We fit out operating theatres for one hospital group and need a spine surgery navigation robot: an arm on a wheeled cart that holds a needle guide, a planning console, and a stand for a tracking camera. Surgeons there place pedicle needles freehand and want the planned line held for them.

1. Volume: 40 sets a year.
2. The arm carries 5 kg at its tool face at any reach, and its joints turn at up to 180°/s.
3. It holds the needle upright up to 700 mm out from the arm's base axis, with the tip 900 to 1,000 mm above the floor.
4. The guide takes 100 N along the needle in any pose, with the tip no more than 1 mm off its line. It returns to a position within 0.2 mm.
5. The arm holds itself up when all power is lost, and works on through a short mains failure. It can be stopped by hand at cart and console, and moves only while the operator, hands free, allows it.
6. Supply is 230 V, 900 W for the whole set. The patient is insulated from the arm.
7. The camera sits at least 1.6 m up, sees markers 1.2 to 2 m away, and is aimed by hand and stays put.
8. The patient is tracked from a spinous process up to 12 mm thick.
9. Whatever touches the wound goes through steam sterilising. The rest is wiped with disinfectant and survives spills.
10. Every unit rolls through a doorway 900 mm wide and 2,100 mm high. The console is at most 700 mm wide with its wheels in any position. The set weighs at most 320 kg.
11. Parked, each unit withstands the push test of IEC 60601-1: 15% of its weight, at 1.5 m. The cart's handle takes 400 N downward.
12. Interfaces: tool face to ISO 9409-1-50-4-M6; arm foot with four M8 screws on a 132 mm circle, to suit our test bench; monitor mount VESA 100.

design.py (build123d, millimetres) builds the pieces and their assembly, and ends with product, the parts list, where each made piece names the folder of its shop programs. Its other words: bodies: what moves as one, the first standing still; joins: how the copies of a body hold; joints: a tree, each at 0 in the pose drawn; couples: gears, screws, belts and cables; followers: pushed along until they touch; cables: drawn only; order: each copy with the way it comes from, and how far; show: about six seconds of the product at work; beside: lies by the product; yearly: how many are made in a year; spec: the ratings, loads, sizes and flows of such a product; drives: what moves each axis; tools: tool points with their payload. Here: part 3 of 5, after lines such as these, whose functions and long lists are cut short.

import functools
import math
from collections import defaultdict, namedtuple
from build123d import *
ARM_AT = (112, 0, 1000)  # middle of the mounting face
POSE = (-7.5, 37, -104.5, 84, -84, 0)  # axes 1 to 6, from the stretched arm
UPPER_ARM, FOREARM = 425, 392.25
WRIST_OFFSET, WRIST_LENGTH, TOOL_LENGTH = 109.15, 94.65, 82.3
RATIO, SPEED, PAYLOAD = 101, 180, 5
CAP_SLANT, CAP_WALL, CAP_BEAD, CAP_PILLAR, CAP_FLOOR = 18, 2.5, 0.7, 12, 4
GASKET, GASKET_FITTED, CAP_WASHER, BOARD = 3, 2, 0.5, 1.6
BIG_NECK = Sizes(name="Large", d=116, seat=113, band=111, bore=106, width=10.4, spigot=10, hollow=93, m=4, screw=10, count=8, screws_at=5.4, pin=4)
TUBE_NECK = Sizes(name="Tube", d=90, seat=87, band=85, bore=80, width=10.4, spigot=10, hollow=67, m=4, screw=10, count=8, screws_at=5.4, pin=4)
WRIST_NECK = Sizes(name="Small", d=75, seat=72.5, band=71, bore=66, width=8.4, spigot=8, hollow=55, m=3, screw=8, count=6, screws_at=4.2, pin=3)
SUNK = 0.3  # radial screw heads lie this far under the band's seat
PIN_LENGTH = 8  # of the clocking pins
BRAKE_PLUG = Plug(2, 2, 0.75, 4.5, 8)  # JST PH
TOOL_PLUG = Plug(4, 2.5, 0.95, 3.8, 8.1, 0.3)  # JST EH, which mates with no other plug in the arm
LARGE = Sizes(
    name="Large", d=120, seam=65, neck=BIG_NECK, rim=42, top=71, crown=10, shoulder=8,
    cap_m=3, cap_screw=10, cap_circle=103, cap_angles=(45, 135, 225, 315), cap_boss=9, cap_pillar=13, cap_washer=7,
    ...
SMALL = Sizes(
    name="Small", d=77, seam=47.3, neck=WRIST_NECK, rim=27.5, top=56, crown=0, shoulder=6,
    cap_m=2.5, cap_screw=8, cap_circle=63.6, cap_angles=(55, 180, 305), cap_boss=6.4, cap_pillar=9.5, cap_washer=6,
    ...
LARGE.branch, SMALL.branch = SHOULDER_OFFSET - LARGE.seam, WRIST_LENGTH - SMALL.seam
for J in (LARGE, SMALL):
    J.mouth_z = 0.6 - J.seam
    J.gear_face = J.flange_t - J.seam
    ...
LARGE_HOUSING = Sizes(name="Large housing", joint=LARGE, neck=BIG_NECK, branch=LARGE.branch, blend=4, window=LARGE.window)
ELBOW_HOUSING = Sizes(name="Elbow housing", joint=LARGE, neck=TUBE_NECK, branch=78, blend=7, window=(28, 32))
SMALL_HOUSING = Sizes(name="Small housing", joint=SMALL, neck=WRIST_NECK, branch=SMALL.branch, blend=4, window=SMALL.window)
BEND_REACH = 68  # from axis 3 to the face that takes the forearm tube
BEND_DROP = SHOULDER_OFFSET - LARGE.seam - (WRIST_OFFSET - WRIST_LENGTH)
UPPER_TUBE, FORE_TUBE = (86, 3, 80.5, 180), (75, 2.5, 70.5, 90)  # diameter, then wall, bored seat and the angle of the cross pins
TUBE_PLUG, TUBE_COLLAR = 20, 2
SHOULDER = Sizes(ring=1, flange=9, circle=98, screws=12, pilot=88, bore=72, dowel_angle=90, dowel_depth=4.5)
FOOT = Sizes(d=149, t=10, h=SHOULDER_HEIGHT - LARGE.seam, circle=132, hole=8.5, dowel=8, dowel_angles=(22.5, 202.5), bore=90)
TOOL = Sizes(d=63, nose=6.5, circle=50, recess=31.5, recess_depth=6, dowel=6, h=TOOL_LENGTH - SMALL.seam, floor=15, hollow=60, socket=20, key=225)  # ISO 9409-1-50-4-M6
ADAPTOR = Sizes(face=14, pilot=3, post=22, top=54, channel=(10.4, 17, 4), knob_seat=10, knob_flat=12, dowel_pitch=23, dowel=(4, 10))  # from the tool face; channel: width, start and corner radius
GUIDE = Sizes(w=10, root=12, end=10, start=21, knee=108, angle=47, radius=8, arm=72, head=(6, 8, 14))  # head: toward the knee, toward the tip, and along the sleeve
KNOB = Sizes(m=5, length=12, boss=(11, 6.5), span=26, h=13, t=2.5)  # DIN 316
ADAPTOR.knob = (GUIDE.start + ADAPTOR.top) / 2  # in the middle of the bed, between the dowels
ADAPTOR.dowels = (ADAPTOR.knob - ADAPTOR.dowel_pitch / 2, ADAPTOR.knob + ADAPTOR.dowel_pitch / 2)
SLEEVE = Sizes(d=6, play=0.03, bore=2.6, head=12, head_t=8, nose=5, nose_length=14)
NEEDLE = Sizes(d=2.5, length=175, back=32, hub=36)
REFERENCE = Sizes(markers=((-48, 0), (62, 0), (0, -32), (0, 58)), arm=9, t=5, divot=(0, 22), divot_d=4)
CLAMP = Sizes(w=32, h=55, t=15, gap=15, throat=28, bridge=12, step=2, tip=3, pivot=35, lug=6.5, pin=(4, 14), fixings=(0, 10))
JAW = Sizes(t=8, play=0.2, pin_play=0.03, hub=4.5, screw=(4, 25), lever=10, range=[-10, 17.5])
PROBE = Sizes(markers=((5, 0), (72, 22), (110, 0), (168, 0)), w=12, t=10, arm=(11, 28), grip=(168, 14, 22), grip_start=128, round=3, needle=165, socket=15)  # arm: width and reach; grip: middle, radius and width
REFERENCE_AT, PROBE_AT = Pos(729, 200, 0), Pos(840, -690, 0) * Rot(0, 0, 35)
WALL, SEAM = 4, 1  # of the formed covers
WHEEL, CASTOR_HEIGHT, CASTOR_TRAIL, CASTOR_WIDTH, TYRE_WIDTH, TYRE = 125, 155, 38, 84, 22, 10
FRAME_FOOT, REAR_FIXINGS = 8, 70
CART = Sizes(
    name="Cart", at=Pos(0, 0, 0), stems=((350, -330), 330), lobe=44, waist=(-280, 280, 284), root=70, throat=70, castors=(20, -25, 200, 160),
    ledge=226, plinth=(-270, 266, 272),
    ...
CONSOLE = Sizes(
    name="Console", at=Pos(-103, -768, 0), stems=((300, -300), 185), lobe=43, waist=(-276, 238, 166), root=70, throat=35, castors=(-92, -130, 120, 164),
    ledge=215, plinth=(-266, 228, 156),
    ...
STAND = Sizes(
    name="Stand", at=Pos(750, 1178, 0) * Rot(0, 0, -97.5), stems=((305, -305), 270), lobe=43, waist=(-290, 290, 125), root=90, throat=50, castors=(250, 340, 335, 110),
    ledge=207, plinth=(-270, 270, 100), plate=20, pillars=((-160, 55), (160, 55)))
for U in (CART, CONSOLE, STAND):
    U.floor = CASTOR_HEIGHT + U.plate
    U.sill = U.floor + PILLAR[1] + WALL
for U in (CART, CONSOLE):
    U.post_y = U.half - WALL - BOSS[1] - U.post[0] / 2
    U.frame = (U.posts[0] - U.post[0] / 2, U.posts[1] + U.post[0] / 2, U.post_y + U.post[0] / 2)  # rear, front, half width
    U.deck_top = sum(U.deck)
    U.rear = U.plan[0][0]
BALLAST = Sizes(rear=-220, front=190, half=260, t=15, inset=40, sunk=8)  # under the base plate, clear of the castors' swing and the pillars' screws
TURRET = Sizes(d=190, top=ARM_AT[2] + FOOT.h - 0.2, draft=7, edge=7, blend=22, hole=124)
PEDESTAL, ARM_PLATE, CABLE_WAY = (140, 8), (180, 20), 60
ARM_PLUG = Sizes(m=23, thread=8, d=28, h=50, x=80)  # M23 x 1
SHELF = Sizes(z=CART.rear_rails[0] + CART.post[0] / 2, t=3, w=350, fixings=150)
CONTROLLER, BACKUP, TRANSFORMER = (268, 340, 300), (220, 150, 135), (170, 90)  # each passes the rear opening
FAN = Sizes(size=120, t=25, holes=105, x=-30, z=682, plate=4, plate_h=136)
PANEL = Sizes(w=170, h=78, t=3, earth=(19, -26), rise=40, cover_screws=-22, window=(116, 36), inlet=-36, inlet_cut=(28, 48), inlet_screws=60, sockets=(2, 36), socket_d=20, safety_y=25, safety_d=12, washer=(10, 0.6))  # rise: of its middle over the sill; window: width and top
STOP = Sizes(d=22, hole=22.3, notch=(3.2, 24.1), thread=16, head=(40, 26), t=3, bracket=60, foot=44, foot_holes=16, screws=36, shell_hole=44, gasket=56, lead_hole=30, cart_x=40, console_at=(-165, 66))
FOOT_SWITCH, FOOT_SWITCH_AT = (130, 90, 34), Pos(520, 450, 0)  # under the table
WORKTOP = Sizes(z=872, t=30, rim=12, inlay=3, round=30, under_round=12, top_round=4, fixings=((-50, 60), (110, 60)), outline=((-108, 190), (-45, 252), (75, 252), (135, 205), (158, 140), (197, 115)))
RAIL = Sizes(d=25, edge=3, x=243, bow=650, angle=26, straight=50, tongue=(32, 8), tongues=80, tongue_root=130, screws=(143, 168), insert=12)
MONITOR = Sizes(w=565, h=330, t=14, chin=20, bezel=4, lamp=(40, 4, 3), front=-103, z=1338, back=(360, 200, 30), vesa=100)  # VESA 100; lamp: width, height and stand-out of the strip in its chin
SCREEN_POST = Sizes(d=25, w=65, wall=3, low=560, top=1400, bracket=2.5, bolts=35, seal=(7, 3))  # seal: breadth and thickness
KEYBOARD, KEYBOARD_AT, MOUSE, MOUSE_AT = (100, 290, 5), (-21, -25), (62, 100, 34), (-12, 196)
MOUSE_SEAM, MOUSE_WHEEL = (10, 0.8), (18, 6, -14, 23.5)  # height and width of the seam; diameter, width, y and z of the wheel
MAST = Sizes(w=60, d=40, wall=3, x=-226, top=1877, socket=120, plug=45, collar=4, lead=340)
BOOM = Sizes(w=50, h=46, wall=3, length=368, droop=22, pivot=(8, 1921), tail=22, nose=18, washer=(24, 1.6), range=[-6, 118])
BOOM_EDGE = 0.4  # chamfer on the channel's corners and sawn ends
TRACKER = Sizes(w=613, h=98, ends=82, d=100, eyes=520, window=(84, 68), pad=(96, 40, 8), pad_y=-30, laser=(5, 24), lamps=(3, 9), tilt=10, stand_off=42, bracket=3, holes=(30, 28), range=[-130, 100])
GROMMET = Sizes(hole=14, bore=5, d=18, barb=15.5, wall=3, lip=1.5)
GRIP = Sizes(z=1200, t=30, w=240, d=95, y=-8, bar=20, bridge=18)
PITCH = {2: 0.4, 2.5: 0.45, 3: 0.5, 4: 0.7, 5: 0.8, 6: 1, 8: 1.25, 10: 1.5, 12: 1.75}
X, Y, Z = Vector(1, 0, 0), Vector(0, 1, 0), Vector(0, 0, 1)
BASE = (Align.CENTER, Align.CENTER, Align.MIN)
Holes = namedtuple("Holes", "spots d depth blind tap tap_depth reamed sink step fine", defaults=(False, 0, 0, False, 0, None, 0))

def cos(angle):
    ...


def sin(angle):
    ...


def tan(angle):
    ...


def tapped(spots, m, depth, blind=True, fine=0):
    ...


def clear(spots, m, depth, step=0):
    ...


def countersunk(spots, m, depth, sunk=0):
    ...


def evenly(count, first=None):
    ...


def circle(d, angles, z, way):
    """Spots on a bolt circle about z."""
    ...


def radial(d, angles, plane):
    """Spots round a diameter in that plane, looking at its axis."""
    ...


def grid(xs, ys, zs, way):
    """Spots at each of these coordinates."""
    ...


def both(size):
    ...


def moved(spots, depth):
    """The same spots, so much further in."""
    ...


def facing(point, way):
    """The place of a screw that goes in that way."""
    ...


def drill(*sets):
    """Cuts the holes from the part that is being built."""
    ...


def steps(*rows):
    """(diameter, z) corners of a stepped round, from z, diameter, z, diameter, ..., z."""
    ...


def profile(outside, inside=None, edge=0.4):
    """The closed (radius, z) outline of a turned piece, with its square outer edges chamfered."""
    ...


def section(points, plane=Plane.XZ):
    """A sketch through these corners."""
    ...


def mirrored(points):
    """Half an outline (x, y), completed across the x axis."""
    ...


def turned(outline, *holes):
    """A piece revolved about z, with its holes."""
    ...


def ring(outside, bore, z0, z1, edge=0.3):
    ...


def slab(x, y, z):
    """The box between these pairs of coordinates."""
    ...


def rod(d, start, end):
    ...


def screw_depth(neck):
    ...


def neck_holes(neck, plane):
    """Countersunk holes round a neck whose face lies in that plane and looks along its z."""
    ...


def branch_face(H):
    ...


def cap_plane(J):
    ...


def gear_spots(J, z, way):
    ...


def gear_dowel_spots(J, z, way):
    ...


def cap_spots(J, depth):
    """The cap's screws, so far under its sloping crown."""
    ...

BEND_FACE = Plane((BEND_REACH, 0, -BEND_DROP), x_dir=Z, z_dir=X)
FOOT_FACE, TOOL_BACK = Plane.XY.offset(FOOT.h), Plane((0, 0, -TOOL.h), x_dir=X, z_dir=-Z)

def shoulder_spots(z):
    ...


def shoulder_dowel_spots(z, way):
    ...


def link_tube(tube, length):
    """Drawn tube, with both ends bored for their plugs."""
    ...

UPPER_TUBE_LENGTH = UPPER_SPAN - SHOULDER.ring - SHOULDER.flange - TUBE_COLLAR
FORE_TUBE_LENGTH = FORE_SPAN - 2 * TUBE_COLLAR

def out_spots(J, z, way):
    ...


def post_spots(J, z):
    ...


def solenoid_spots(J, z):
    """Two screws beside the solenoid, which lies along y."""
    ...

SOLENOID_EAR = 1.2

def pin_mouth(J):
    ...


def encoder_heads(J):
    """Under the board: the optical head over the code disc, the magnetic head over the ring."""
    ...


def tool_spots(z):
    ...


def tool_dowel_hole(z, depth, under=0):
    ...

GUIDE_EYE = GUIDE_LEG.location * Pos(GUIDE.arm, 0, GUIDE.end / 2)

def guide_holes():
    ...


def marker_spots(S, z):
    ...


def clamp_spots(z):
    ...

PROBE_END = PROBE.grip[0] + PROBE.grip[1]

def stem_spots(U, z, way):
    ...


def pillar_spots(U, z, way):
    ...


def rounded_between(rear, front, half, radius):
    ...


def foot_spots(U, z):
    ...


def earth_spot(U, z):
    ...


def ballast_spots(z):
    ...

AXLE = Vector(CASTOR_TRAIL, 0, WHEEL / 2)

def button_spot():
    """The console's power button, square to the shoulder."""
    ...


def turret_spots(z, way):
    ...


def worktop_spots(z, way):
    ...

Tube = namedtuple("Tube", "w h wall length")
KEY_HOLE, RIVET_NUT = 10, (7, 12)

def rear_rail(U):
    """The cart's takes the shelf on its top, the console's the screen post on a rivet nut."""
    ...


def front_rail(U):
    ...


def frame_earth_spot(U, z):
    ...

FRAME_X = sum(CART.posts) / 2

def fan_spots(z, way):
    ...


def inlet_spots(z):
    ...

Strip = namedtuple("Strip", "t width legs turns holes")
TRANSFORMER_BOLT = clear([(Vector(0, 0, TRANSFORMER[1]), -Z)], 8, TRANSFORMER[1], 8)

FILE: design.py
def make_transformer():
    with BuildPart() as toroid:
        Cylinder(TRANSFORMER[0] / 2, TRANSFORMER[1], align=BASE)
        fillet(toroid.edges().filter_by(GeomType.CIRCLE), 15)
        drill(TRANSFORMER_BOLT)
    return toroid.part


def make_foot_switch():
    length, width, height = FOOT_SWITCH
    with BuildPart() as switch:
        with BuildSketch():
            RectangleRounded(length, width, 15)
        extrude(amount=height)
        split(bisect_by=Plane(Pos(-length / 2, 0, height - 1) * Rot(0, 7, 0)), keep=Keep.BOTTOM)
        fillet(switch.faces().sort_by(Axis.Z)[-1].edges(), 5)
    return switch.part


def make_fan():
    with BuildPart() as fan:
        with BuildSketch():
            with Locations((FAN.x, 0)):
                RectangleRounded(FAN.size, FAN.size, 7)
                Circle(FAN.size / 2 - 2, mode=Mode.SUBTRACT)
                Circle(21)
                with PolarLocations(39, 7):
                    Rectangle(42, 14, rotation=15)
                RectangleRounded(FAN.size, FAN.size, 7, mode=Mode.INTERSECT)
        extrude(amount=FAN.t)
        drill(clear(fan_spots(0, Z), 4, FAN.t))
    return fan.part


INLET_DEPTH = 42


def make_mains_inlet():
    """IEC 60320 C14, with fuses, filter and switch."""
    w, h = PANEL.inlet_cut
    with BuildPart() as inlet:
        with Locations((PANEL.inlet, 0, PANEL.t)):
            Box(w + 5, PANEL.inlet_screws + 9, 3, align=BASE)
        with BuildSketch(Plane.XY.offset(PANEL.t)):
            with Locations((PANEL.inlet, 0)):
                RectangleRounded(w - 0.6, h - 0.6, 2)
        extrude(amount=-INLET_DEPTH)
        with Locations((PANEL.inlet, -10, PANEL.t + 3)):
            Box(24, 16, 30, mode=Mode.SUBTRACT)
        with Locations((PANEL.inlet, 14, PANEL.t + 3)):
            Box(18, 11, 5)
        drill(clear(inlet_spots(PANEL.t + 3), 3, 3))
    return inlet.part


def make_panel_part(d, flange, head, depth):
    return turned(profile(steps(-depth, d, 0, flange, 2, head[0], 2 + head[1]), edge=0.8))


def make_stop_button():
    """A mushroom that is twisted to release; its key lies in the bracket's notch. Its stroke is left off"""
    S, (d, height), (width, overall) = STOP, STOP.head, STOP.notch
    with BuildPart() as button:
        revolve(section(profile(steps(-STOP_DEPTH, S.d - 2, -S.thread, S.d, 0, 30, 8, 24, 12, d, height), edge=0)), Axis.Z)
        fillet(button.edges().group_by(Axis.Z)[-1], 7)
        with BuildSketch():
            with Locations((overall - S.hole / 2 - width, 0)):
                SlotOverall(2 * width - 0.3, width - 0.3)
        extrude(amount=0.5 - S.t)
    return button.part


def make_earth_lug():
    with BuildPart() as lug:
        Cylinder(5, 1, align=BASE)
        add(slab(both(2.5), (0, 18), (0, 1)))
        add(slab(both(2.5), (9, 18), (0, 5)))
        Cylinder(2.65, 1, align=BASE, mode=Mode.SUBTRACT)
    return lug.part


# ---------------------------------------------------------------- Console
def worktop_outline(inset=0):
    with BuildSketch() as outline:
        Polygon(*mirrored(WORKTOP.outline)[::-1], align=None)
        fillet(outline.vertices(), WORKTOP.round)
        if inset:
            offset(amount=-inset)
    return outline.sketch


TONGUE_Z = WORKTOP.t - WORKTOP.inlay - RAIL.tongue[1]


def tongue_pocket(side):
    return Pos(0, side * RAIL.tongues) * rounded_between(RAIL.tongue_root - 0.5, RAIL.x, RAIL.tongue[0] / 2 + 0.5, 8)


def tongue_spots(z, sides=(1, -1)):
    return grid(RAIL.screws, [side * RAIL.tongues for side in sides], [z], -Z)


def worktop_holes():
    floor = WORKTOP.t - WORKTOP.inlay
    return [clear(worktop_spots(floor, -Z), 5, floor, 8), Holes(tongue_spots(TONGUE_Z), 6, RAIL.insert + 1, blind=True)]


def make_worktop():
    W = WORKTOP
    with BuildPart() as top:
        extrude(worktop_outline(), W.t, dir=Z)
        fillet(top.edges().group_by(Axis.Z)[0], W.under_round)
        fillet(top.edges().group_by(Axis.Z)[-1], W.top_round)
        extrude(Pos(0, 0, W.t) * worktop_outline(W.rim), W.inlay, dir=-Z, mode=Mode.SUBTRACT)
        for side in (1, -1):
            extrude(Pos(0, 0, TONGUE_Z) * tongue_pocket(side), W.t, dir=Z, mode=Mode.SUBTRACT)
        drill(*worktop_holes())
    return top.part


def worktop_inlay():
    return worktop_outline(WORKTOP.rim + 0.4), WORKTOP.inlay


def rail_path():
    R = RAIL
    ends = [Vector(R.x - R.bow * (1 - cos(R.angle / 2)), side * R.bow * sin(R.angle / 2)) for side in (-1, 1)]
    tips = [end + Vector(-sin(R.angle / 2), side * cos(R.angle / 2)) * R.straight for end, side in zip(ends, (-1, 1))]
    return Wire([Edge.make_line(tips[0], ends[0]), Edge.make_three_point_arc(ends[0], (R.x, 0), ends[1]), Edge.make_line(ends[1], tips[1])])


def make_rail():
    path = rail_path()
    with BuildPart() as rail:
        with BuildSketch(Plane(path @ 0, z_dir=path % 0)):
            Circle(RAIL.d / 2)
        sweep(path=path)
        chamfer([e for face in rail.faces().filter_by(GeomType.PLANE) for e in face.edges()], RAIL.edge)
    return rail.part


def rail_tongue():
    """For the +y side; the other is the same piece turned over."""
    R = RAIL
    with BuildSketch() as outline:
        add(Pos(0, R.tongues) * rounded_between(R.tongue_root, R.x + 20, R.tongue[0] / 2, 8))
        with Locations((R.x - R.bow, 0)):
            Circle(R.bow - R.d / 2, mode=Mode.INTERSECT)
    spots = tongue_spots(R.tongue[1], (1,))
    return outline.sketch, R.tongue[1], countersunk(spots, 5, R.tongue[1]), countersunk([(p - Z * R.tongue[1], Z) for p, _ in spots], 5, R.tongue[1])


POST_BOLTS = [MONITOR.z + z for z in both(SCREEN_POST.bolts)]
POST_LEAD = (16, MONITOR.z - 85)


def screen_post():
    P = SCREEN_POST
    bolts = [z - P.low for z in (*CONSOLE.rear_rails[1:], *POST_BOLTS)]
    return (Tube(P.d, P.w, P.wall, P.top - P.low), clear(grid([P.d / 2], [0], bolts, -X), 5, P.wall), Holes(grid([-P.d / 2], [0], bolts, X), KEY_HOLE, P.wall),
            Holes(grid([P.d / 2], [POST_LEAD[0]], [POST_LEAD[1] - P.low], -X), GROMMET.hole, P.wall))


def make_grommet():
    G = GROMMET
    return turned(profile(steps(-G.wall - G.lip, G.barb, -G.wall, G.hole, 0, G.d, G.lip), steps(-G.wall - G.lip, G.bore, G.lip), 0.5))


def make_post_cap():
    P = SCREEN_POST
    with BuildPart() as cap:
        with BuildSketch():
            RectangleRounded(P.d, P.w, 1.5 * P.wall)
        extrude(amount=3)
        with BuildSketch():
            RectangleRounded(P.d - 2 * P.wall - 0.3, P.w - 2 * P.wall - 0.3, 2)
            RectangleRounded(P.d - 2 * P.wall - 4, P.w - 2 * P.wall - 4, 1, mode=Mode.SUBTRACT)
        extrude(amount=-10)
    return cap.part


MONITOR_BACK = MONITOR.front - MONITOR.t - MONITOR.back[2]
VESA_FLANGE, VESA_WEB, VESA_SIDE = 24, 60, MONITOR_BACK - CONSOLE.frame[0] - 4 * SCREEN_POST.bracket
VESA_HOLE = VESA_FLANGE + VESA_WEB / 2 + 3 * SCREEN_POST.bracket - MONITOR.vesa / 2
MONITOR_BRACKET = Strip(SCREEN_POST.bracket, MONITOR.vesa + 20, (VESA_FLANGE, VESA_SIDE, VESA_WEB, VESA_SIDE, VESA_FLANGE), (90, -90, -90, 90),
                        [(leg, x, y, 4.5, 0) for leg, x in ((0, VESA_HOLE), (4, VESA_FLANGE - VESA_HOLE)) for y in both(MONITOR.vesa / 2)] + [(2, VESA_WEB / 2, y, 5.5, 0) for y in both(SCREEN_POST.bolts)])
MONITOR_THREADS = Holes(grid([-MONITOR.t - MONITOR.back[2]], both(MONITOR.vesa / 2), both(MONITOR.vesa / 2), X), 4, 10)


def make_screen():
    M = MONITOR
    with BuildPart() as screen:
        add(slab((-2, 0), both(M.w / 2 - M.bezel / 2), (M.chin - M.h / 2, M.h / 2 - M.bezel / 2)))
    return screen.part


def make_monitor():
    M = MONITOR
    with BuildPart() as monitor:
        with BuildSketch(Plane.YZ.offset(-M.t)):
            RectangleRounded(M.w - 60, M.h - 50, 30)
        with BuildSketch(Plane.YZ.offset(-M.t - M.back[2])):
            RectangleRounded(*M.back[:2], 20)
        loft()
        with BuildSketch(Plane.YZ):
            RectangleRounded(M.w, M.h, 4)
        extrude(amount=-M.t)
        with BuildSketch(Plane.YZ), Locations((0, M.lamp[1] - M.h / 2)):
            SlotOverall(*M.lamp[:2])
        extrude(amount=M.lamp[2])
        add(make_screen(), mode=Mode.SUBTRACT)
        drill(MONITOR_THREADS)
    return monitor.part


def make_keyboard():
    """A flat, wipe-clean keyboard."""
    with BuildPart() as keyboard:
        with BuildSketch():
            RectangleRounded(*KEYBOARD[:2], 5)
        extrude(amount=KEYBOARD[2])
        chamfer(keyboard.edges().group_by(Axis.Z)[-1], 1.5)
    return keyboard.part


def make_mouse():
    w, length, h = MOUSE
    with BuildPart() as mouse:
        for z, scale_x, scale_y, shift in ((0, 0.9, 0.92, 0), (0.3, 1, 1, 0), (0.62, 0.92, 0.88, 2), (0.88, 0.62, 0.58, 5), (1, 0.2, 0.2, 7)):
            with BuildSketch(Plane.XY.offset(z * h)):
                with Locations((0, shift)):
                    Ellipse(scale_x * w / 2, scale_y * length / 2)
        loft()
        with BuildSketch(Plane.XY.offset(MOUSE_SEAM[0])):
            Rectangle(2 * w, 2 * length)
            Ellipse(w / 2 - 1, length / 2 - 1, mode=Mode.SUBTRACT)
        extrude(amount=MOUSE_SEAM[1], mode=Mode.SUBTRACT)
        d, width, y, z = MOUSE_WHEEL
        add(rod(d, (-width / 2, y, z), (width / 2, y, z)))
    return mouse.part


# ---------------------------------------------------------------- Tracker stand
MAST_LENGTH = MAST.top - STAND.floor
MAST_CORE = (MAST.w - 2 * MAST.wall - 0.4, MAST.d - 2 * MAST.wall - 0.4)
SOCKET_SCREWS, HEAD_SCREWS, GRIP_SCREWS = (80, 105), (-12, -33), 18
TONGUE_W, TONGUE_D = BOOM.w - 2 * BOOM.wall - 2 * BOOM.washer[1], 24
HEAD_PIVOT = Vector(0, BOOM.pivot[0], BOOM.pivot[1] - MAST.top)
HEAD_LEAD = -10.5


def grip_spots(y, z):
    return grid(both(GRIP_SCREWS), [y], [z + GRIP.t / 2], -Y)


def mast():
    back = MAST.d / 2
    return (Tube(MAST.w, MAST.d, MAST.wall, MAST_LENGTH), clear(grid([0], [back], [*SOCKET_SCREWS, *(MAST_LENGTH + z for z in HEAD_SCREWS)], -Y), 5, MAST.wall),
            Holes(grip_spots(back, GRIP.z - STAND.floor), RIVET_NUT[0], MAST.wall), Holes(grid([0], [back], [MAST.lead - STAND.floor], -Y), GROMMET.hole, MAST.wall))


def core_outline():
    return rounded_between(-MAST_CORE[0] / 2, MAST_CORE[0] / 2, MAST_CORE[1] / 2, 3)


def mast_socket():
    return core_outline(), MAST.socket, tapped(grid(both(MAST.w / 4), [0], [0], Z), 8, 22), tapped(grid([0], [MAST_CORE[1] / 2], SOCKET_SCREWS, -Y), 5, 15)


def head_outlines():
    """Collar and tongue of the mast's head."""
    return rounded_between(-MAST.w / 2, MAST.w / 2, MAST.d / 2, 1.5 * MAST.wall), Pos(0, HEAD_PIVOT.Y) * rounded_between(-TONGUE_W / 2, TONGUE_W / 2, TONGUE_D / 2, 1)


def head_holes():
    return [Holes([(HEAD_PIVOT + X * TONGUE_W / 2, -X)], 8.1, TONGUE_W), Holes(grid([0], [HEAD_LEAD], [-MAST.plug], Z), 8, MAST.plug + MAST.collar),
            tapped(grid([0], [MAST_CORE[1] / 2], HEAD_SCREWS, -Y), 5, 15)]


def make_mast_head():
    collar, tongue = head_outlines()
    with BuildPart() as head:
        extrude(core_outline(), MAST.plug, dir=-Z)
        extrude(collar, MAST.collar, dir=Z)
        extrude(tongue, HEAD_PIVOT.Z + TONGUE_D / 2, dir=Z)
        drill(*head_holes())
    return head.part


def boom_section():
    """A channel, open below: y across and z up."""
    w, h, t, c = BOOM.w / 2, BOOM.h / 2, BOOM.wall, BOOM_EDGE
    half = [(w - t, h - t), (w - t, c - h), (w - t + c, -h), (w - c, -h), (w, c - h), (w, h - c), (w - c, h)]
    return half + [(-y, z) for y, z in reversed(half)]


def boom_holes():
    return Holes(grid((0, BOOM.length), [BOOM.w / 2], [0], -Y), 8.1, BOOM.w)


def make_boom():
    with BuildPart() as boom:
        extrude(section(boom_section(), Plane.YZ.offset(-BOOM.tail)), BOOM.tail + BOOM.length + BOOM.nose, dir=X)
        drill(boom_holes())
    return boom.part


def boom_spacer():
    return (ring(20, 8.1, 0, BOOM.w - 2 * BOOM.wall),)


YOKE_EAR = TRACKER.stand_off - 2 * TRACKER.bracket
YOKE_BASE = BOOM.w + 2 * BOOM.washer[1] - 2 * TRACKER.bracket
TRACKER_YOKE = Strip(TRACKER.bracket, 44, (YOKE_EAR + 14, YOKE_BASE, YOKE_EAR + 14), (90, 90),
                     [(0, 14, 0, 8.2, 0), (2, YOKE_EAR, 0, 8.2, 0)] + [(1, YOKE_BASE / 2 + x, y, 4.5, 0) for x in both(TRACKER.holes[0] / 2) for y in both(TRACKER.holes[1] / 2)])
TRACKER_THREADS = Holes(grid(both(TRACKER.holes[0] / 2), [0], both(TRACKER.holes[1] / 2), -Y), 4, 10)


def make_tracker_window():
    with BuildPart() as window:
        with BuildSketch(Plane.XZ):
            Circle(TRACKER.window[0] / 2)
            Rectangle(100, TRACKER.window[1], mode=Mode.INTERSECT)
        extrude(amount=-2)
    return window.part


def make_tracker():
    """Flat below and arched above, with a pad on top; between its eyes lie the aiming laser's aperture and three lamps."""
    T, half = TRACKER, TRACKER.ends / 2
    with BuildPart() as bar:
        with BuildSketch(Plane.XZ) as outline:
            with BuildLine():
                Polyline((-T.w / 2, half), (-T.w / 2, -half), (T.w / 2, -half), (T.w / 2, half))
                ThreePointArc((-T.w / 2, half), (0, T.h - half), (T.w / 2, half))
            make_face()
            fillet(outline.vertices(), half - 1)
        extrude(amount=T.d)
        fillet(bar.edges().group_by(Axis.Y)[-1], 24)
        fillet(bar.edges().group_by(Axis.Y)[0], 4)
        with BuildSketch(Plane.XY.offset(half)):
            with Locations((0, T.pad_y)):
                RectangleRounded(*T.pad[:2], 10)
        extrude(amount=T.h - T.ends + T.pad[2])
        fillet(bar.edges().group_by(Axis.Z)[-1], 3)
        add([Pos(x, -T.d, 0) * make_tracker_window() for x in both(T.eyes / 2)], mode=Mode.SUBTRACT)
        drill(TRACKER_THREADS, Holes(grid([0], [-T.d], [T.laser[1]], Y), T.laser[0], 2), Holes(grid((0, *both(T.lamps[1])), [-T.d], [0], Y), T.lamps[0], 0.8))
    return bar.part


def make_mast_grip():
    """A loop on each side of the mast, bridged behind it."""
    G = GRIP
    loop = (G.w - MAST.w) / 2 - 0.3
    with BuildPart() as grip:
        with BuildSketch():
            with Locations(*[(x, G.y) for x in both((G.w - loop) / 2)]):
                RectangleRounded(loop, G.d, 32)
                RectangleRounded(loop - 2 * G.bar, G.d - 2 * G.bar, 32 - G.bar, mode=Mode.SUBTRACT)
        extrude(amount=G.t)
        fillet(grip.edges().group_by(Axis.Z)[0] + grip.edges().group_by(Axis.Z)[-1], 6)
        add(slab(both(MAST.w / 2 + G.bar), (MAST.d / 2, MAST.d / 2 + G.bridge), (3, G.t - 3)))
        drill(clear(grip_spots(MAST.d / 2 + G.bridge, 0), 5, G.bridge, G.bridge - 11))
    return grip.part


# ================================================================ Placing the copies
PLACES, BODIES, FASTENERS = defaultdict(list), defaultdict(list), {}
JOINS, JOINTS, DRIVES, COUPLES, FOLLOWERS, CABLES, BESIDE = [], [], [], [], [], [], []
SCREW_NAMES = {"ISO4762": "Screw", "ISO7380": "Button screw", "ISO10642": "Countersunk screw", "ISO4026": "Set screw"}


def put(piece, place, body="carts"):
    """Adds a copy, and gives its name."""
    PLACES[piece].append(place)
    BODIES[body].append(name := f"{piece}-{len(PLACES[piece])}")
    return name


def way_in(frame, way):
    return [round(v, 5) for v in (frame * Pos(way)).position - frame.position]


def point_in(frame, point):
    return [round(v, 3) for v in (frame * Pos(Vector(point))).position]


def step(names, frame, way, travel):
    """These copies come from that way of the frame."""
    return {"put": [names] if isinstance(names, str) else list(names), "from": way_in(frame, way), "travel": travel}


def group(name, steps, frame, way, travel):
    """What is built aside, and then comes in as one."""
    return [{"group": name, "steps": steps}, step("@" + name, frame, way, travel)]


def first(*names):
    return {"put": list(names)}


def join(a, b, how):
    JOINS.append([a, b, how])


def routed(names, *moves):
    """These copies come in along several moves, listed from their place outward."""
    return {"put": [names] if isinstance(names, str) else list(names), "path": [list(move) for move in moves]}

def screws(standard, m, length, frame, spots, body="carts", travel=0, then=()):
    """Puts a screw at each spot, and gives the steps that drive them: one for each way in. then: the moves that bring them there from outside.
    Screws into metal, other than those of the earth lugs and the surgical instruments, and the castor stems are set with medium thread locker. It would craze ABS, so those that touch plastic have a nylon patch instead."""
    piece, by_way = f"{SCREW_NAMES[standard]} M{m:g}x{length:g}", defaultdict(list)
    FASTENERS[piece] = (standard, m, length)
    for point, way in spots:
        by_way[tuple(round(v, 6) for v in way)].append(put(piece, frame * facing(point, way), body))
    travel = travel or length + 2
    return [routed(names, Vector(way_in(frame, -Vector(way))) * travel, *then) if then else step(names, frame, -Vector(way), travel) for way, names in by_way.items()]


def nuts(piece, frame, spots, body="carts"):
    return [step([put(piece, frame * facing(*spot), body) for spot in spots], frame, -spots[0][1], 20)]


def hinge(name, on, moves, frame, way=Z, **more):
    JOINTS.append({"name": name, "type": "hinge", "on": on, "moves": moves, "at": point_in(frame, (0, 0, 0)), "axis": way_in(frame, way), **more})


def through(body, frame, *points):
    """Cable points, each a place and a heading in that frame."""
    return [[body, point_in(frame, point), way_in(frame, way)] for point, way in points]


def reversed_run(run):
    return [[body, point, [-v for v in way]] for body, point, way in run[::-1]]


def cable(d, finish, *runs):
    CABLES.append({"d": d, "finish": finish, "through": [point for run in runs for point in run]})


# ---------------------------------------------------------------- The arm's frames
def output_frame(J, neck_place):
    """The frame of the output flange whose spigot sits in that neck."""
    return neck_place * Pos(0, 0, J.seam)


FOOT_PLACE = Pos(*ARM_AT)
BASE_OUT = output_frame(LARGE, FOOT_PLACE * FOOT_FACE.location)
BASE_HOUSING = BASE_OUT * Rot(0, 0, POSE[0] - 90)
SHOULDER_OUT = output_frame(LARGE, BASE_HOUSING * branch_face(LARGE_HOUSING).location)
SHOULDER_HOUSING = SHOULDER_OUT * Rot(0, 0, POSE[1] - 90)
ELBOW_PLACE = SHOULDER_HOUSING * Pos(UPPER_ARM, 0, 0) * Rot(0, 0, 180)
ELBOW_OUT = SHOULDER_HOUSING * Pos(UPPER_ARM, 0, 0) * Rot(0, 0, POSE[2])
BEND_PLACE = ELBOW_OUT * Pos(0, 0, -LARGE.seam)
WRIST_1 = BEND_PLACE * Pos(FOREARM, 0, -BEND_DROP) * Rot(0, 180, 0)
WRIST_2 = WRIST_1 * Rot(0, 180, 0) * Pos(0, 0, WRIST_LENGTH) * Rot(0, 0, POSE[3]) * Plane(Vector(), x_dir=-Z, z_dir=Y).location
WRIST_3 = WRIST_2 * Pos(0, 0, -WRIST_LENGTH) * Rot(0, 0, -POSE[4]) * Plane(Vector(), x_dir=Z, z_dir=X).location
TOOL_PLACE = WRIST_3 * Pos(0, 0, -TOOL_LENGTH) * Rot(180, 0, 0) * Rot(0, 0, POSE[5] - 90)
SMALL_NECK = branch_face(SMALL_HOUSING).location

# name, housing piece, its frame, the output's frame, the housing's body, the output's body, +1 where the angle counts about the housing's z, its board, the joint size whose wires run in its cable tube, and their plug where it isn't that of the chain
Axle = namedtuple("Axle", "name H housing output housing_body output_body sense board leads plug", defaults=(None,))
AXES = [Axle("base", LARGE_HOUSING, BASE_HOUSING, BASE_OUT, "shoulder", "carts", 1, "Large", LARGE),
        Axle("shoulder", LARGE_HOUSING, SHOULDER_HOUSING, SHOULDER_OUT, "upper arm", "shoulder", 1, "Large", LARGE),
        Axle("elbow", ELBOW_HOUSING, ELBOW_PLACE, ELBOW_OUT, "upper arm", "forearm", 1, "Elbow", SMALL),
        Axle("wrist 1", SMALL_HOUSING, WRIST_1, output_frame(SMALL, WRIST_2 * SMALL_NECK), "forearm", "first wrist link", -1, "Small", SMALL),
        Axle("wrist 2", SMALL_HOUSING, WRIST_2, output_frame(SMALL, WRIST_3 * SMALL_NECK), "first wrist link", "second wrist link", -1, "Small", SMALL),
        Axle("wrist 3", SMALL_HOUSING, WRIST_3, TOOL_PLACE * Pos(0, 0, -TOOL_LENGTH) * Rot(180, 0, 0), "second wrist link", "tool", -1, "Tool", SMALL, TOOL_PLUG)]


def radial_pin(d, frame, spot, into, body):
    """A clocking pin, pressed in along that spot until its outer end lies there."""
    pin = put(f"Clocking pin {d}", frame * Plane(spot[0], z_dir=spot[1]).location, body)
    join(pin, into, "press")
    return step(pin, frame, -spot[1], PIN_LENGTH + 2)


def spigot_pin(neck, place, spigot, body):
    return radial_pin(neck.pin, place, radial(neck.seat - 2 * SUNK, [0], Plane.XY.offset(-neck.screws_at))[0], spigot, body)


def cartridge(A):
    """Motor, brake, encoder discs, gear and output flange of one axis, as they are built on the bench.
    The flange goes on while the cable tube's retaining compound is still wet, so that the tube sets in line with its bearing."""
    J, H, O, spin, slip = A.H.joint, A.housing, A.output, f"{A.name} rotor", f"{A.name} brake slip"
    fixed = lambda piece, place=Location(): put(f"{J.name} {piece}", H * place, A.housing_body)
    rotating = lambda piece, place=Location(): put(f"{J.name} {piece}", H * place, spin)
    driven = lambda piece, place=Location(): put(f"{J.name} {piece}", O * place, A.output_body)
    case, stator, shield = fixed("motor case"), fixed("stator"), fixed("end shield")
    shaft, rotor, hub, disc = (rotating(piece) for piece in ("rotor shaft", "rotor", "disc hub", "code disc"))
    steady = rotating("steady outer ring", Pos(0, 0, J.steady_z)), driven("steady inner ring", Pos(0, 0, J.steady_z))
    front, rear = ((fixed("bearing outer ring", Pos(0, 0, z)), rotating("bearing inner ring", Pos(0, 0, z))) for z in (J.front_bearing, J.rear_bearing))
    flexspline, wave, gear_output = fixed("flexspline"), rotating("wave generator"), driven("circular spline")
    flange, tube, magnet = driven("output flange"), driven("cable tube"), driven("magnet ring")
    lip_seal = driven("lip seal", Pos(0, 0, J.seal_z))
    star, star_spring = put(f"{J.name} star wheel", H * Pos(0, 0, J.star), slip), rotating("brake spring", Pos(0, 0, J.star + J.star_t))
    solenoid, pin = fixed("brake solenoid"), put(f"{J.name} brake pin", H * facing(pin_mouth(J), -Y), f"{A.name} brake pin")
    lead_bush = fixed("lead bush", Pos(circle(2 * J.lead_r, [J.lead_angle], J.shield_top, -Z)[0][0]))
    tube_bush = driven("tube bush", facing(Vector(0, 0, J.flange_end), Z))
    case_dowel = fixed("diamond pin", Pos(gear_dowel_spots(J, J.gear_back - 3, Z)[0][0]) * Rot(0, 0, J.dowel_angle))
    flange_dowel = driven("dowel", Pos(J.out_circle / 2, 0, -J.seam))
    for a, b, how in ((stator, case, "glue"), (rotor, shaft, "glue"), (tube, flange, "glue"), (magnet, tube, "press"), (wave, shaft, "glue"), (front[1], shaft, "press"), (rear[1], shaft, "press"),
                      (front[0], case, "press"), (case_dowel, case, "press"), (flange_dowel, gear_output, "press"), (lead_bush, shield, "snap"), (tube_bush, flange, "snap"),
                      (steady[0], shaft, "press"), (lip_seal, flange, "press"), (disc, hub, "glue")):
        join(a, b, how)
    steps = [first(case), step(case_dowel, H, -Z, 15), step(front, H, Z, 50), step(stator, H, Z, 40),
             *group(f"{A.name} shaft", [first(shaft), step(steady, H, Z, 12), step(rotor, H, Z, 55), step(rear, H, Z, 25)], H, Z, 90),
             step(fixed("bearing spring", Pos(0, 0, J.rear_bearing + J.bearing_sizes[2])), H, Z, 20), step(shield, H, Z, 25), step(lead_bush, H, Z, 10),
             step([fixed("standoff", Pos(point)) for point, _ in post_spots(J, J.shield_top)], H, Z, 12),
             step([solenoid, pin], H, Z, 25), *screws("ISO4762", J.solenoid_m, J.solenoid_screw, H, solenoid_spots(J, J.shield_top + SOLENOID_EAR), A.housing_body),
             step(star, H, Z, 15), step(star_spring, H, Z, 15), *group(f"{A.name} disc", [first(hub), step(disc, H, Z, 5)], H, Z, 15),
             step(rotating("circlip", Pos(0, 0, J.hub_top)), H, Z, 10),
             *screws("ISO4026", *J.set_screw, H, [(Vector(J.shaft_end / 2 - J.flat + J.set_screw[1], 0, J.hub_z + J.hub / 2), -X)], spin),
             *group(f"{A.name} gear", [first(gear_output, flexspline, wave), step(flange_dowel, O, -Z, 15)], H, -Z, 40),
             *group(f"{A.name} flange", [first(flange), spigot_pin(J.neck, O * Pos(0, 0, -J.seam), flange, A.output_body),
                                         step(lip_seal, O, Z, 8), step(tube, O, Z, 20), step(tube_bush, O, -Z, 20),
                                         {"put": [driven("seal", Pos(0, 0, (J.gear_face - J.seam) / 2))], "in_place": "opened"}], H, -Z, 125),
             *screws("ISO4762", J.gear_m, J.out_screw, O, out_spots(J, -J.seam, Z), A.output_body), step(magnet, H, Z, 10)]
    on, moves = (A.output_body, A.housing_body) if A in AXES[:2] else (A.housing_body, A.output_body)
    drawn = POSE[AXES.index(A)]
    hinge(A.name, on, moves, H, Z * A.sense, range=[-360 - drawn, 360 - drawn])
    hinge(spin, A.housing_body, spin, H * Pos(0, 0, J.front_bearing), Z * A.sense)
    hinge(slip, spin, slip, H * Pos(0, 0, J.star), holds_by=[star_spring, star])
    hinge(f"{A.name} brake pin", A.housing_body, f"{A.name} brake pin", H * Pos(pin_mouth(J)), -Y, type="slide", range=[0, J.stroke], holds_by=[solenoid, pin])
    COUPLES.append({"follows": spin, "drive": A.name, "ratio": -RATIO if A in AXES[:2] else RATIO, "between": [wave, flexspline if A in AXES[:2] else gear_output], "unit": True})
    DRIVES.append({"joint": A.name, "by": [stator, rotor], "rated": J.average, "peak": J.peak, "speed": SPEED, "brake": True})
    return steps


def close_joint(A):
    """Screws the cartridge to its housing; then board, gasket and cap."""
    J, H, body = A.H.joint, A.housing, A.housing_body
    top, seats = J.board + BOARD, cap_spots(J, CAP_PILLAR - CAP_FLOOR)
    board = put(f"{A.board} drive board", H * Pos(0, 0, J.board), body)
    optical, magnetic = encoder_heads(J)
    heads = [put(f"{J.name} optical head", H * Pos(optical.X, optical.Y, J.board) * Rot(0, 0, 45), body), put("Magnetic head", H * Pos(magnetic.X, magnetic.Y, J.board), body)]
    plugs = [put(f"{A.board} plug" if A.plug else f"{A.leads.name} chain plug", H * Pos(J.tube_plug, 0, top), body), put(f"{J.name} chain plug", H * Pos(J.branch_plug, 0, top), body)]
    plugs += [put(f"{J.name} motor plug", H * Pos(*J.motor_plug, top), body), put("Brake plug", H * Pos(*J.brake_plug, top), body)]
    for part in heads + plugs:
        join(part, board, "solder")
    gasket = put(f"{J.name} gasket", H * cap_plane(J).location, body)
    join(gasket, f"{A.H.name}-{len(PLACES[A.H.name])}", "glue")  # self-adhesive
    return [*screws("ISO4762", J.gear_m, J.gear_screw, H, gear_spots(J, J.ring + J.ring_t, -Z), body, 90),
            *group(f"{A.name} board", [first(board), step(heads, H, -Z, 5), step(plugs, H, Z, 5)], H, Z, 45), *screws("ISO4762", J.post_m, J.board_screw, H, post_spots(J, top), body),
            step(put(f"{J.name if A.leads is J else A.board} wire grip", H * Pos(0, 0, J.board), body), H, Z, 25),
            step(gasket, H, Z, 50), step(put(f"{J.name} cap", H, body), H, Z, 55),
            step([put(f"{J.name} sealing washer", H * Pos(point), body) for point, _ in seats], H, Z, 20), *screws("ISO4762", J.cap_m, J.cap_screw, H, moved(seats, -CAP_WASHER), body, 30)]


def close_neck(neck, place, body, band=True):
    """Radial screws, and the band that is stretched over them. The neck's face is closed with flange sealant, which isn't drawn"""
    steps = screws("ISO10642", neck.m, neck.screw, place, moved(neck_holes(neck, Plane.XY).spots, screw_depth(neck)), body)
    return steps + ([{"put": [put(f"{neck.name} band", place, body)], "in_place": "opened"}] if band else [])


def housing(A):
    return put(A.H.name, A.housing, A.housing_body)


def seat_cartridge(A):
    return group(f"{A.name} drive", cartridge(A), A.housing, -Z, 115) + close_joint(A)


def arm_foot():
    """The foot is bolted to the cart over two dowels, one in a hole and one in a slot."""
    dowels = [put("Foot dowel", FOOT_PLACE * Pos(point)) for point, _ in circle(FOOT.circle, FOOT.dowel_angles, -9, Z)]
    for dowel in dowels:
        join(dowel, "Arm plate-1", "press")
    return [step(dowels, FOOT_PLACE, Z, 15), step(put("Foot", FOOT_PLACE), FOOT_PLACE, Z, 40), *screws("ISO4762", 8, 20, FOOT_PLACE, circle(FOOT.circle, evenly(4, 0), FOOT.t, -Z))]


def bonded_tube(name, tube, length, place, ends, body):
    """A link's tube with its two plugs, bonded and pinned on the bench."""
    pipe = put(name, place, body)
    steps = [first(pipe)]
    for end, way, spot in zip(ends, (-Z, Z), moved(link_tube(tube, length)[1].spots, 0.1)):
        join(end, pipe, "glue")
        steps += [step(end, place, way, 25), radial_pin(BIG_NECK.pin, place, spot, end, body)]
    return steps


def arm():
    """Built, wired and calibrated on the bench, from the base's housing to the tool flange."""
    base, shoulder, elbow, *wrists = AXES
    steps = [first(housing(base)), *seat_cartridge(base), *group("shoulder joint", [first(housing(shoulder)), *seat_cartridge(shoulder)], SHOULDER_OUT, Z, 15)]
    steps += close_neck(BIG_NECK, BASE_HOUSING * branch_face(LARGE_HOUSING).location, "shoulder")

    near, far, body = SHOULDER_HOUSING * branch_face(LARGE_HOUSING).location, ELBOW_PLACE * branch_face(ELBOW_HOUSING).location, "upper arm"
    seat, flange, end = put("Shoulder ring", near, body), put("Shoulder flange", near * Pos(0, 0, SHOULDER.ring), body), put("Upper tube end", far, body)
    dowel = put("Large diamond pin", near * Pos(shoulder_dowel_spots(SHOULDER.ring + SHOULDER.dowel_depth - LARGE.dowel[1], Z)[0][0]) * Rot(0, 0, SHOULDER.dowel_angle), body)
    join(dowel, seat, "press")
    tube = bonded_tube("Upper tube", UPPER_TUBE, UPPER_TUBE_LENGTH, near * Pos(0, 0, SHOULDER.ring + SHOULDER.flange), (flange, end), body) + [spigot_pin(TUBE_NECK, far, end, body)]
    steps += [*group("shoulder ring", [first(seat), step(dowel, near, Z, 15), spigot_pin(BIG_NECK, near, seat, body)], near, Z, 15), *close_neck(BIG_NECK, near, body), *group("upper tube", tube, near, Z, 15),
              *screws("ISO4762", 4, LARGE.out_screw, near, shoulder_spots(SHOULDER.ring + SHOULDER.flange - 4.4), body), step(housing(elbow), near, Z, 15), *close_neck(TUBE_NECK, far, body), *seat_cartridge(elbow)]

    near, far, body = BEND_PLACE * BEND_FACE.location, WRIST_1 * SMALL_NECK, "forearm"
    ends = [put("Forearm tube end", place, body) for place in (near, far)]
    tube = bonded_tube("Forearm tube", FORE_TUBE, FORE_TUBE_LENGTH, near * Pos(0, 0, TUBE_COLLAR), ends, body) + [spigot_pin(WRIST_NECK, place, end, body) for place, end in zip((near, far), ends)]
    steps += [step(put("Elbow bend", BEND_PLACE, body), BEND_PLACE, -Z, 15), *close_neck(BIG_NECK, BEND_PLACE, body), *group("forearm tube", tube, near, Z, 15), *close_neck(WRIST_NECK, near, body)]
    for A in wrists:
        steps += [step(housing(A), A.housing, -X, 12), *close_neck(WRIST_NECK, A.housing * SMALL_NECK, A.housing_body), *seat_cartridge(A)]

    T = TOOL_PLACE
    socket = T * facing(*radial(WRIST_NECK.d, [TOOL.key], Plane.XY.offset(-TOOL.socket))[0])
    flange = [first(put("Tool flange", T, "tool")), step(put("Tool socket", socket, "tool"), socket, Z, 12), step(put("Socket cap", socket, "tool"), socket, Z, 8)]
    return steps + group("tool flange", flange, T, Z, 12) + close_neck(WRIST_NECK, T * TOOL_BACK.location, "tool")


def mount_arm():
    """The top cover goes over the foot, the arm drops into it as one unit, and the turret's cap closes over its screws."""
    F = FOOT_PLACE
    steps = arm_foot() + [step([put("Cover standoff", Pos(point)) for point, _ in turret_spots(ARM_AT[2], Z)], F, Z, 12), step(put("Top cover", CART.at), F, Z, 350)]
    steps += group("arm", arm(), F, Z, 60) + close_neck(BIG_NECK, F * FOOT_FACE.location, "carts", band=False)
    for half in (Pos(ARM_AT[0], 0, 0) * Rot(0, 0, angle) for angle in (0, 180)):
        steps.append(step(put("Turret cap", half), half, X, 120))
    return steps + screws("ISO10642", 5, 20, CART.at, turret_spots(TURRET.top, -Z))


BAR_PLACE = TOOL_PLACE * Plane(Vector(), x_dir=Z, z_dir=Y).location
SLEEVE_PLACE = BAR_PLACE * GUIDE_EYE


def guide():
    """The bar drops into its bed on two dowels and a wing screw between them draws it down, so that it comes back from the steriliser to the same place."""
    T, B, S, A = TOOL_PLACE, BAR_PLACE, SLEEVE_PLACE, ADAPTOR
    holder, dowel = put("Guide adaptor", T, "tool"), put("Tool dowel", T * Pos(tool_dowel_hole(-5, 0).spots[0][0]), "tool")
    bar, pins = put("Guide bar", B, "tool"), [put("Guide dowel", B * Pos(point), "tool") for point, _ in moved(guide_holes()[1].spots, guide_holes()[1].depth - 0.5 - A.dowel[1])]
    for a, b in ((dowel, holder), (pins[0], bar), (pins[1], bar)):
        join(a, b, "press")
    thumb = lambda r, z: step(put("Thumb screw", S * facing(Vector(r + 10, 0, z), -X), "tool"), S, X, 12)
    return [step(put("Insulator", T, "tool"), T, Z, 12), *group("adaptor", [first(holder), step(dowel, T, -Z, 12)], T, Z, 15),
            step([put("Insulating screw", T * facing(*spot), "tool") for spot in tool_spots(A.face - 6.5)], T, Z, 18),
            *group("guide bar", [first(bar), step(pins, B, -Z, 12)], B, Z, 25), step(put("Guide knob", T * facing(Vector(0, -A.knob_seat, A.knob), Y), "tool"), T, -Y, KNOB.length + 2),
            step(put("Guide sleeve", S, "tool"), S, Z, 35), thumb((SLEEVE.d - SLEEVE.play) / 2, -GUIDE.head[2] / 2),
            step([put("Bone needle", S, "tool"), put("Needle hub", S, "tool")], S, Z, NEEDLE.length), thumb(NEEDLE.d / 2, SLEEVE.head_t / 2)]


def instruments():
    """The patient's reference frame on its clamp, whose screw is worked from above, through the frame; and the probe."""
    C, (middle, radius, _) = CLAMP, PROBE.grip
    R, upright = REFERENCE_AT * Pos(0, 0, C.h), REFERENCE_AT * Rot(90, 0, 0) * Pos(0, 0, -C.t / 2)
    markers = lambda frame, S, z: step([put("Marker", frame * facing(*spot)) for spot in marker_spots(S, z)], frame, Z, 8)
    pivot, tip = upright * Pos(0, C.pivot, C.t / 2), REFERENCE_AT * Pos(-JAW.lever, 0, C.pivot + JAW.hub)
    clamp, jaw = put("Bone clamp", upright), put("Clamp jaw", upright * Pos(0, 0, (C.t - JAW.t) / 2), "clamp jaw")
    pin, screw = put("Clamp pin", pivot * Pos(0, 0, -C.pin[1] / 2)), put("Clamp screw", tip * Pos(0, 0, JAW.screw[1]), "clamp screw")
    join(pin, clamp, "press")
    m, shut = JAW.screw[0], JAW.range[1]
    travel = (C.pivot + JAW.hub - C.h - 1, (JAW.lever - 0.4 * m) * tan(shut) - JAW.hub * (1 / cos(shut) - 1))  # from out of its thread, for cleaning, until the spikes meet
    hinge("clamp screw", "carts", "clamp screw", tip * Pos(0, 0, C.h - C.bridge / 2 - C.pivot - JAW.hub), -Z, type="screw", pitch=PITCH[m], range=[round(360 * mm / PITCH[m], -1) for mm in travel], comes_out=True)
    hinge("clamp jaw", "carts", "clamp jaw", pivot, range=JAW.range)
    FOLLOWERS.append({"joint": "clamp jaw", "between": [jaw, screw], "pushed": True})
    cross, fixings = put("Reference frame", R), [put("Frame screw", R * facing(*spot)) for spot in clamp_spots(REFERENCE.t)]
    reference = [first(clamp), step(jaw, upright, -X, 25), step(pin, upright, Z, C.t), step(cross, R, Z, 10), step(fixings, R, Z, 12), step(screw, R, Z, JAW.screw[1]), markers(R, REFERENCE, REFERENCE.t)]
    drop = radius - PROBE.t
    lean = math.degrees(math.atan2(drop, middle) + math.asin(radius / math.hypot(middle, drop)))  # it lies on its grip and its far end
    P = PROBE_AT * Rot(0, -lean, 0) * Pos(0, 0, PROBE.t)
    probe, needle = put("Probe", P), put("Probe needle", P * facing(Vector(PROBE_END, 0, -radius), X))
    join(needle, probe, "press")
    spheres = markers(P, PROBE, 0)
    BESIDE.extend([clamp, jaw, pin, screw, cross, *fixings, probe, needle, *spheres["put"]])
    return group("reference", reference, R, Z, 50) + group("probe", [first(probe), step(needle, P, X, PROBE.socket + 5), spheres], P, Z, 50)


def hoop(start, end, radius):
    """From going up at start to coming down at end."""
    along = Vector(end.X - start.X, end.Y - start.Y).normalized()
    top = max(start.Z, end.Z) + radius
    crown = [Vector(p.X, p.Y, top) + along * way * radius for p, way in ((start, 1), (end, -1))]
    return [(start, Z), *((p, along) for p in (crown if (crown[1] - crown[0]).dot(along) > 2 else [(crown[0] + crown[1]) / 2])), (end, -Z)]


def coil(centre, radius, phase, turns, z0, z1):
    """Points down a helix about z, at each quarter turn."""
    count, pitch = round(4 * turns), (z1 - z0) / turns
    out = lambda k: Vector(cos(phase + 90 * k), sin(phase + 90 * k))
    return [(centre + out(k) * radius + Z * (z0 + pitch * k / 4), (Z.cross(out(k)) * (2 * math.pi * radius) + Z * pitch).normalized()) for k in range(count + 1)]


def wire_arm():
    """48 V, 0 V and the twisted data pair from board to board, and each joint's motor and brake leads. 
    In each cable tube the wires lie in a loose coil of two turns, which a joint's turn either way winds up or opens; nothing grips them from there to the next board."""
    for lane, pin, finish in ((-1, -1.5, "red plastic"), (0, -0.5, "black plastic"), (1, 1, "white plastic")):
        def tube_run(A):
            """From the plug through the grip, down the cable tube and out of the flange."""
            J, L, P = A.H.joint, A.leads, A.plug or A.leads.chain
            top, y = J.board + BOARD + P.height, lane * (L.wire + 0.2)
            slack = coil(Vector(), J.coil, 110 * lane, 2, J.board - 14, J.flange_end - 1)
            return (through(A.housing_body, A.housing, *hoop(Vector(J.tube_plug + P.side, pin * P.pitch, top), Vector(0, y, top), L.wire_bend), (Vector(0, lane * L.wire, J.board - 2), -Z), *slack[:4])
                    + through(A.output_body, A.output, *slack[4:]))

        def branch_run(A):
            """From the plug past the board's edge and through the window into the branch."""
            J = A.H.joint
            top, x, y = J.board + BOARD + J.chain.height, (J.board_flat + J.inside / 2) / 2, lane * (J.wire + 0.2)
            return through(A.housing_body, A.housing, *hoop(Vector(J.branch_plug + J.chain.side, pin * J.chain.pitch, top), Vector(x, y, top), J.wire_bend), (Vector(x, y, J.wire_bend + 2), -Z), (Vector(x + J.wire_bend + 2, y, 0), X))

        base, shoulder, elbow, one, two, three = AXES
        y, axis = lane * (LARGE.wire + 0.2), X * ARM_AT[0]
        hanging = coil(axis, CABLE_WAY / 2 - 10 + y, 180, 1.5, CART.deck[0] - 60, CART.deck_top + 110)
        cable(LARGE.wire, finish, through("carts", Location(), ((FRAME_X + ARM_PLUG.x, y, CONTROLLER_TOP + ARM_PLUG.h), Z), *hanging, ((ARM_AT[0], y, ARM_AT[2] - ARM_PLATE[1]), Z)), reversed_run(tube_run(base)))
        cable(LARGE.wire, finish, branch_run(base), reversed_run(tube_run(shoulder)))
        cable(LARGE.wire, finish, branch_run(shoulder), reversed_run(branch_run(elbow)))
        cable(SMALL.wire, finish, tube_run(elbow), through("forearm", BEND_PLACE, ((BEND_REACH - 15, lane * 2, -BEND_DROP), X)), reversed_run(branch_run(one)))
        cable(SMALL.wire, finish, tube_run(one), reversed_run(branch_run(two)))
        cable(SMALL.wire, finish, tube_run(two), reversed_run(branch_run(three)))
        out, level = Vector(cos(TOOL.key), sin(TOOL.key)), lane * (SMALL.wire + 0.2) - TOOL.socket
        cable(SMALL.wire, finish, tube_run(three), through("tool", TOOL_PLACE, *coil(Vector(), 14, TOOL.key + 90, 0.5, level, level), (out * (WRIST_NECK.d / 2 - 9) + Z * level, out)))
    for A in AXES:
        J = A.H.joint
        top, lead = J.board + BOARD, Vector(J.lead_r * cos(J.lead_angle), J.lead_r * sin(J.lead_angle))
        for phase, finish in ((-1, "yellow plastic"), (0, "blue plastic"), (1, "red plastic")):
            start = lead + Vector(cos(120 * phase), sin(120 * phase)) * (0.6 * J.wire)
            plug = Vector(J.motor_plug[0], J.motor_plug[1] + phase * J.motor.pitch, top + J.motor.height)
            cable(J.wire - 0.2, finish, through(A.housing_body, A.housing, (start + Z * (J.stack[1] + J.winding), Z), *hoop(start + Z * plug.Z, plug, J.wire_bend)))
        for pole, finish in ((-1, "red plastic"), (1, "black plastic")):
            start = Vector(0, J.solenoid_r + J.solenoid[0] - 2.3 + 0.6 * pole)
            plug = Vector(J.brake_plug[0], J.brake_plug[1] + pole * BRAKE_PLUG.pitch / 2, top + BRAKE_PLUG.height)
            cable(1, finish, through(A.housing_body, A.housing, (start + Z * (J.shield_top + J.solenoid[2]), Z), *hoop(start + Z * plug.Z, plug, 4)))


# ---------------------------------------------------------------- The three wheeled units
def stand_on(piece, frame, spots):
    """Bosses or pillars, screwed to the frame before their cover goes on, so that the frame is their gluing jig; each spot looks into the cover."""
    names = [put(piece, frame * facing(*spot)) for spot in spots]
    return names, step(names, frame, spots[0][1], 20)


def bond(names, cover):
    for name in names:
        join(name, cover, "glue")


def wheeled_base(U):
    F = U.at
    plate, cover = put(f"{U.name} base plate", F * Pos(0, 0, CASTOR_HEIGHT)), put(f"{U.name} base cover", F)
    steps = [first(plate) if U is CART else step(plate, F, Z, 50)]
    if U is CART:
        under = CASTOR_HEIGHT - BALLAST.t
        steps += [step(put("Cart ballast", F * Pos(0, 0, under)), F, -Z, 20), *screws("ISO4762", 8, 20, F, ballast_spots(under + BALLAST.sunk))]
    for k, ((point, _), angle) in enumerate(zip(stem_spots(U, 0, Z), U.castors)):
        place, name = F * Pos(point) * Rot(0, 0, angle), f"{U.name.lower()} castor {k + 1}"
        tyres = [put("Castor tyre", place * Plane(AXLE + Y * side * (CASTOR_WIDTH / 2 - TYRE_WIDTH), z_dir=Y * side).location, name + " wheels") for side in (1, -1)]
        steps.append(step([put("Castor stem", place), put("Castor body", place, name), put("Ribbed pedal" if U is CART else "Castor pedal", place, name), put("Castor wheels", place, name + " wheels"), *tyres], F, -Z, 20))
        hinge(name, "carts", name, place * Pos(0, 0, CASTOR_HEIGHT - 20))
        hinge(name + " wheels", name, name + " wheels", place * Pos(AXLE), Y)
    pillars, stand = stand_on("Pillar", F, pillar_spots(U, U.sill - WALL, Z))
    posts = [put(f"{U.name} lobe post", F * Pos(point)) for point, _ in stem_spots(U, U.floor, Z)]
    bond(pillars + posts, cover)
    return steps + [stand, *screws("ISO4762", 5, 5 * round((U.plate + 11) / 5), F, pillar_spots(U, CASTOR_HEIGHT, Z)), *group(f"{U.name} base cover", [first(cover), step(posts, F, -Z, 80)], F, Z, 100)]


SIDEWAYS, BACKWARD = -Y * 700, -X * 600
CONTROLLER_TOP = SHELF.z + SHELF.t + CONTROLLER[2]


def rivet_nuts(walls, frame, spots):
    names = [put("Rivet nut", frame * facing(*spot)) for spot in spots]
    for name, wall in zip(names, walls):
        join(name, wall, "crimp")
    return step(names, frame, -spots[0][1], 15)


def frame(U):
    """The welded frame, bolted to the base plate. Each earth lug lies on a serrated washer on a bare land, and its screw goes in dry."""
    F, low = U.at, U.floor + FRAME_FOOT
    foot, top = put(f"{U.name} frame foot", F * Pos(0, 0, U.floor)), put(f"{U.name} deck", F * Pos(0, 0, U.deck[0]))
    posts = {(x, side): put(f"{U.name} post", F * Pos(x, side * U.post_y, low) * Rot(0, 0, 90 - 90 * side)) for x in U.posts for side in (1, -1)}
    steps = [first(foot), step(posts.values(), F, Z, 20)]
    for post in posts.values():
        join(post, foot, "weld"), join(post, top, "weld")
    for end, rail, x, heights, way in (("rear", rear_rail(U)[0], U.posts[0], U.rear_rails, -X), ("front", front_rail(U)[0], U.front_rail, U.front_rails, X)):
        rails = [put(f"{U.name} {end} rail", F * Plane((x, -rail.length / 2, z), x_dir=X, z_dir=Y).location) for z in heights]
        steps.append(step(rails, F, way, 60))
        if U is CONSOLE and end == "rear":
            steps.append(rivet_nuts(rails[1:], F, grid([U.frame[0]], [0], heights[1:], X)))
        for name in rails:
            for side in (1, -1):
                join(name, posts[U.posts[end == "front"], side], "weld")
    steps.append(step(top, F, Z, 20))
    if U is CART:
        pedestal, plate = put("Pedestal", Pos(ARM_AT[0], 0, U.deck_top)), put("Arm plate", FOOT_PLACE)
        join(pedestal, top, "weld"), join(pedestal, plate, "weld")
        steps += [step(pedestal, F, Z, 20), step(plate, F, Z, 20)]
    steps = [*group(f"{U.name} frame", steps, F, Z, 100), *screws("ISO4762", 8, 20, F, foot_spots(U, low), travel=85, then=[SIDEWAYS])]
    for spot, lift in ((earth_spot(U, U.floor), 85), (frame_earth_spot(U, low), 75)):
        steps += [routed(put(piece, F * Pos(spot[0] + Z * z)), Z * lift, BACKWARD) for piece, z in (("Serrated washer", 0), ("Earth lug", PANEL.washer[1]))]
        steps += screws("ISO4762", 5, 8, F, moved([spot], -PANEL.washer[1] - 1), travel=lift, then=[BACKWARD])
    return steps


def panel_part(piece, nut, place, wall):
    """A button through a wall, and its nut."""
    return [step(put(piece, place), place, Z, 35), step(put(nut, place * Pos(0, 0, -wall) * Rot(180, 0, 0)), place, -Z, 30)]


def front_shell(U):
    F, inner = U.at, U.recess.floor - WALL
    spots = lambda x: grid([x], both(U.front_fixings), U.front_rails, X)
    (pillars, stand), cover = stand_on("Pillar", F, spots(inner)), put(f"{U.name} front shell", F)
    bond(pillars, cover)
    steps = [stand, *screws("ISO4762", 5, 16, F, spots(U.front_rail + U.post[0] / 2 - U.post[1]), travel=80, then=[Z * 60, SIDEWAYS])]
    if U is CART:
        return steps + [step(cover, F, X, 120)]
    return steps + group("Console front", [first(cover), *panel_part("Power button", "Button nut", F * facing(*button_spot()), WALL + BUTTON_SEAT)], F, X, 120)


BUTTON_SEAT = 0.6
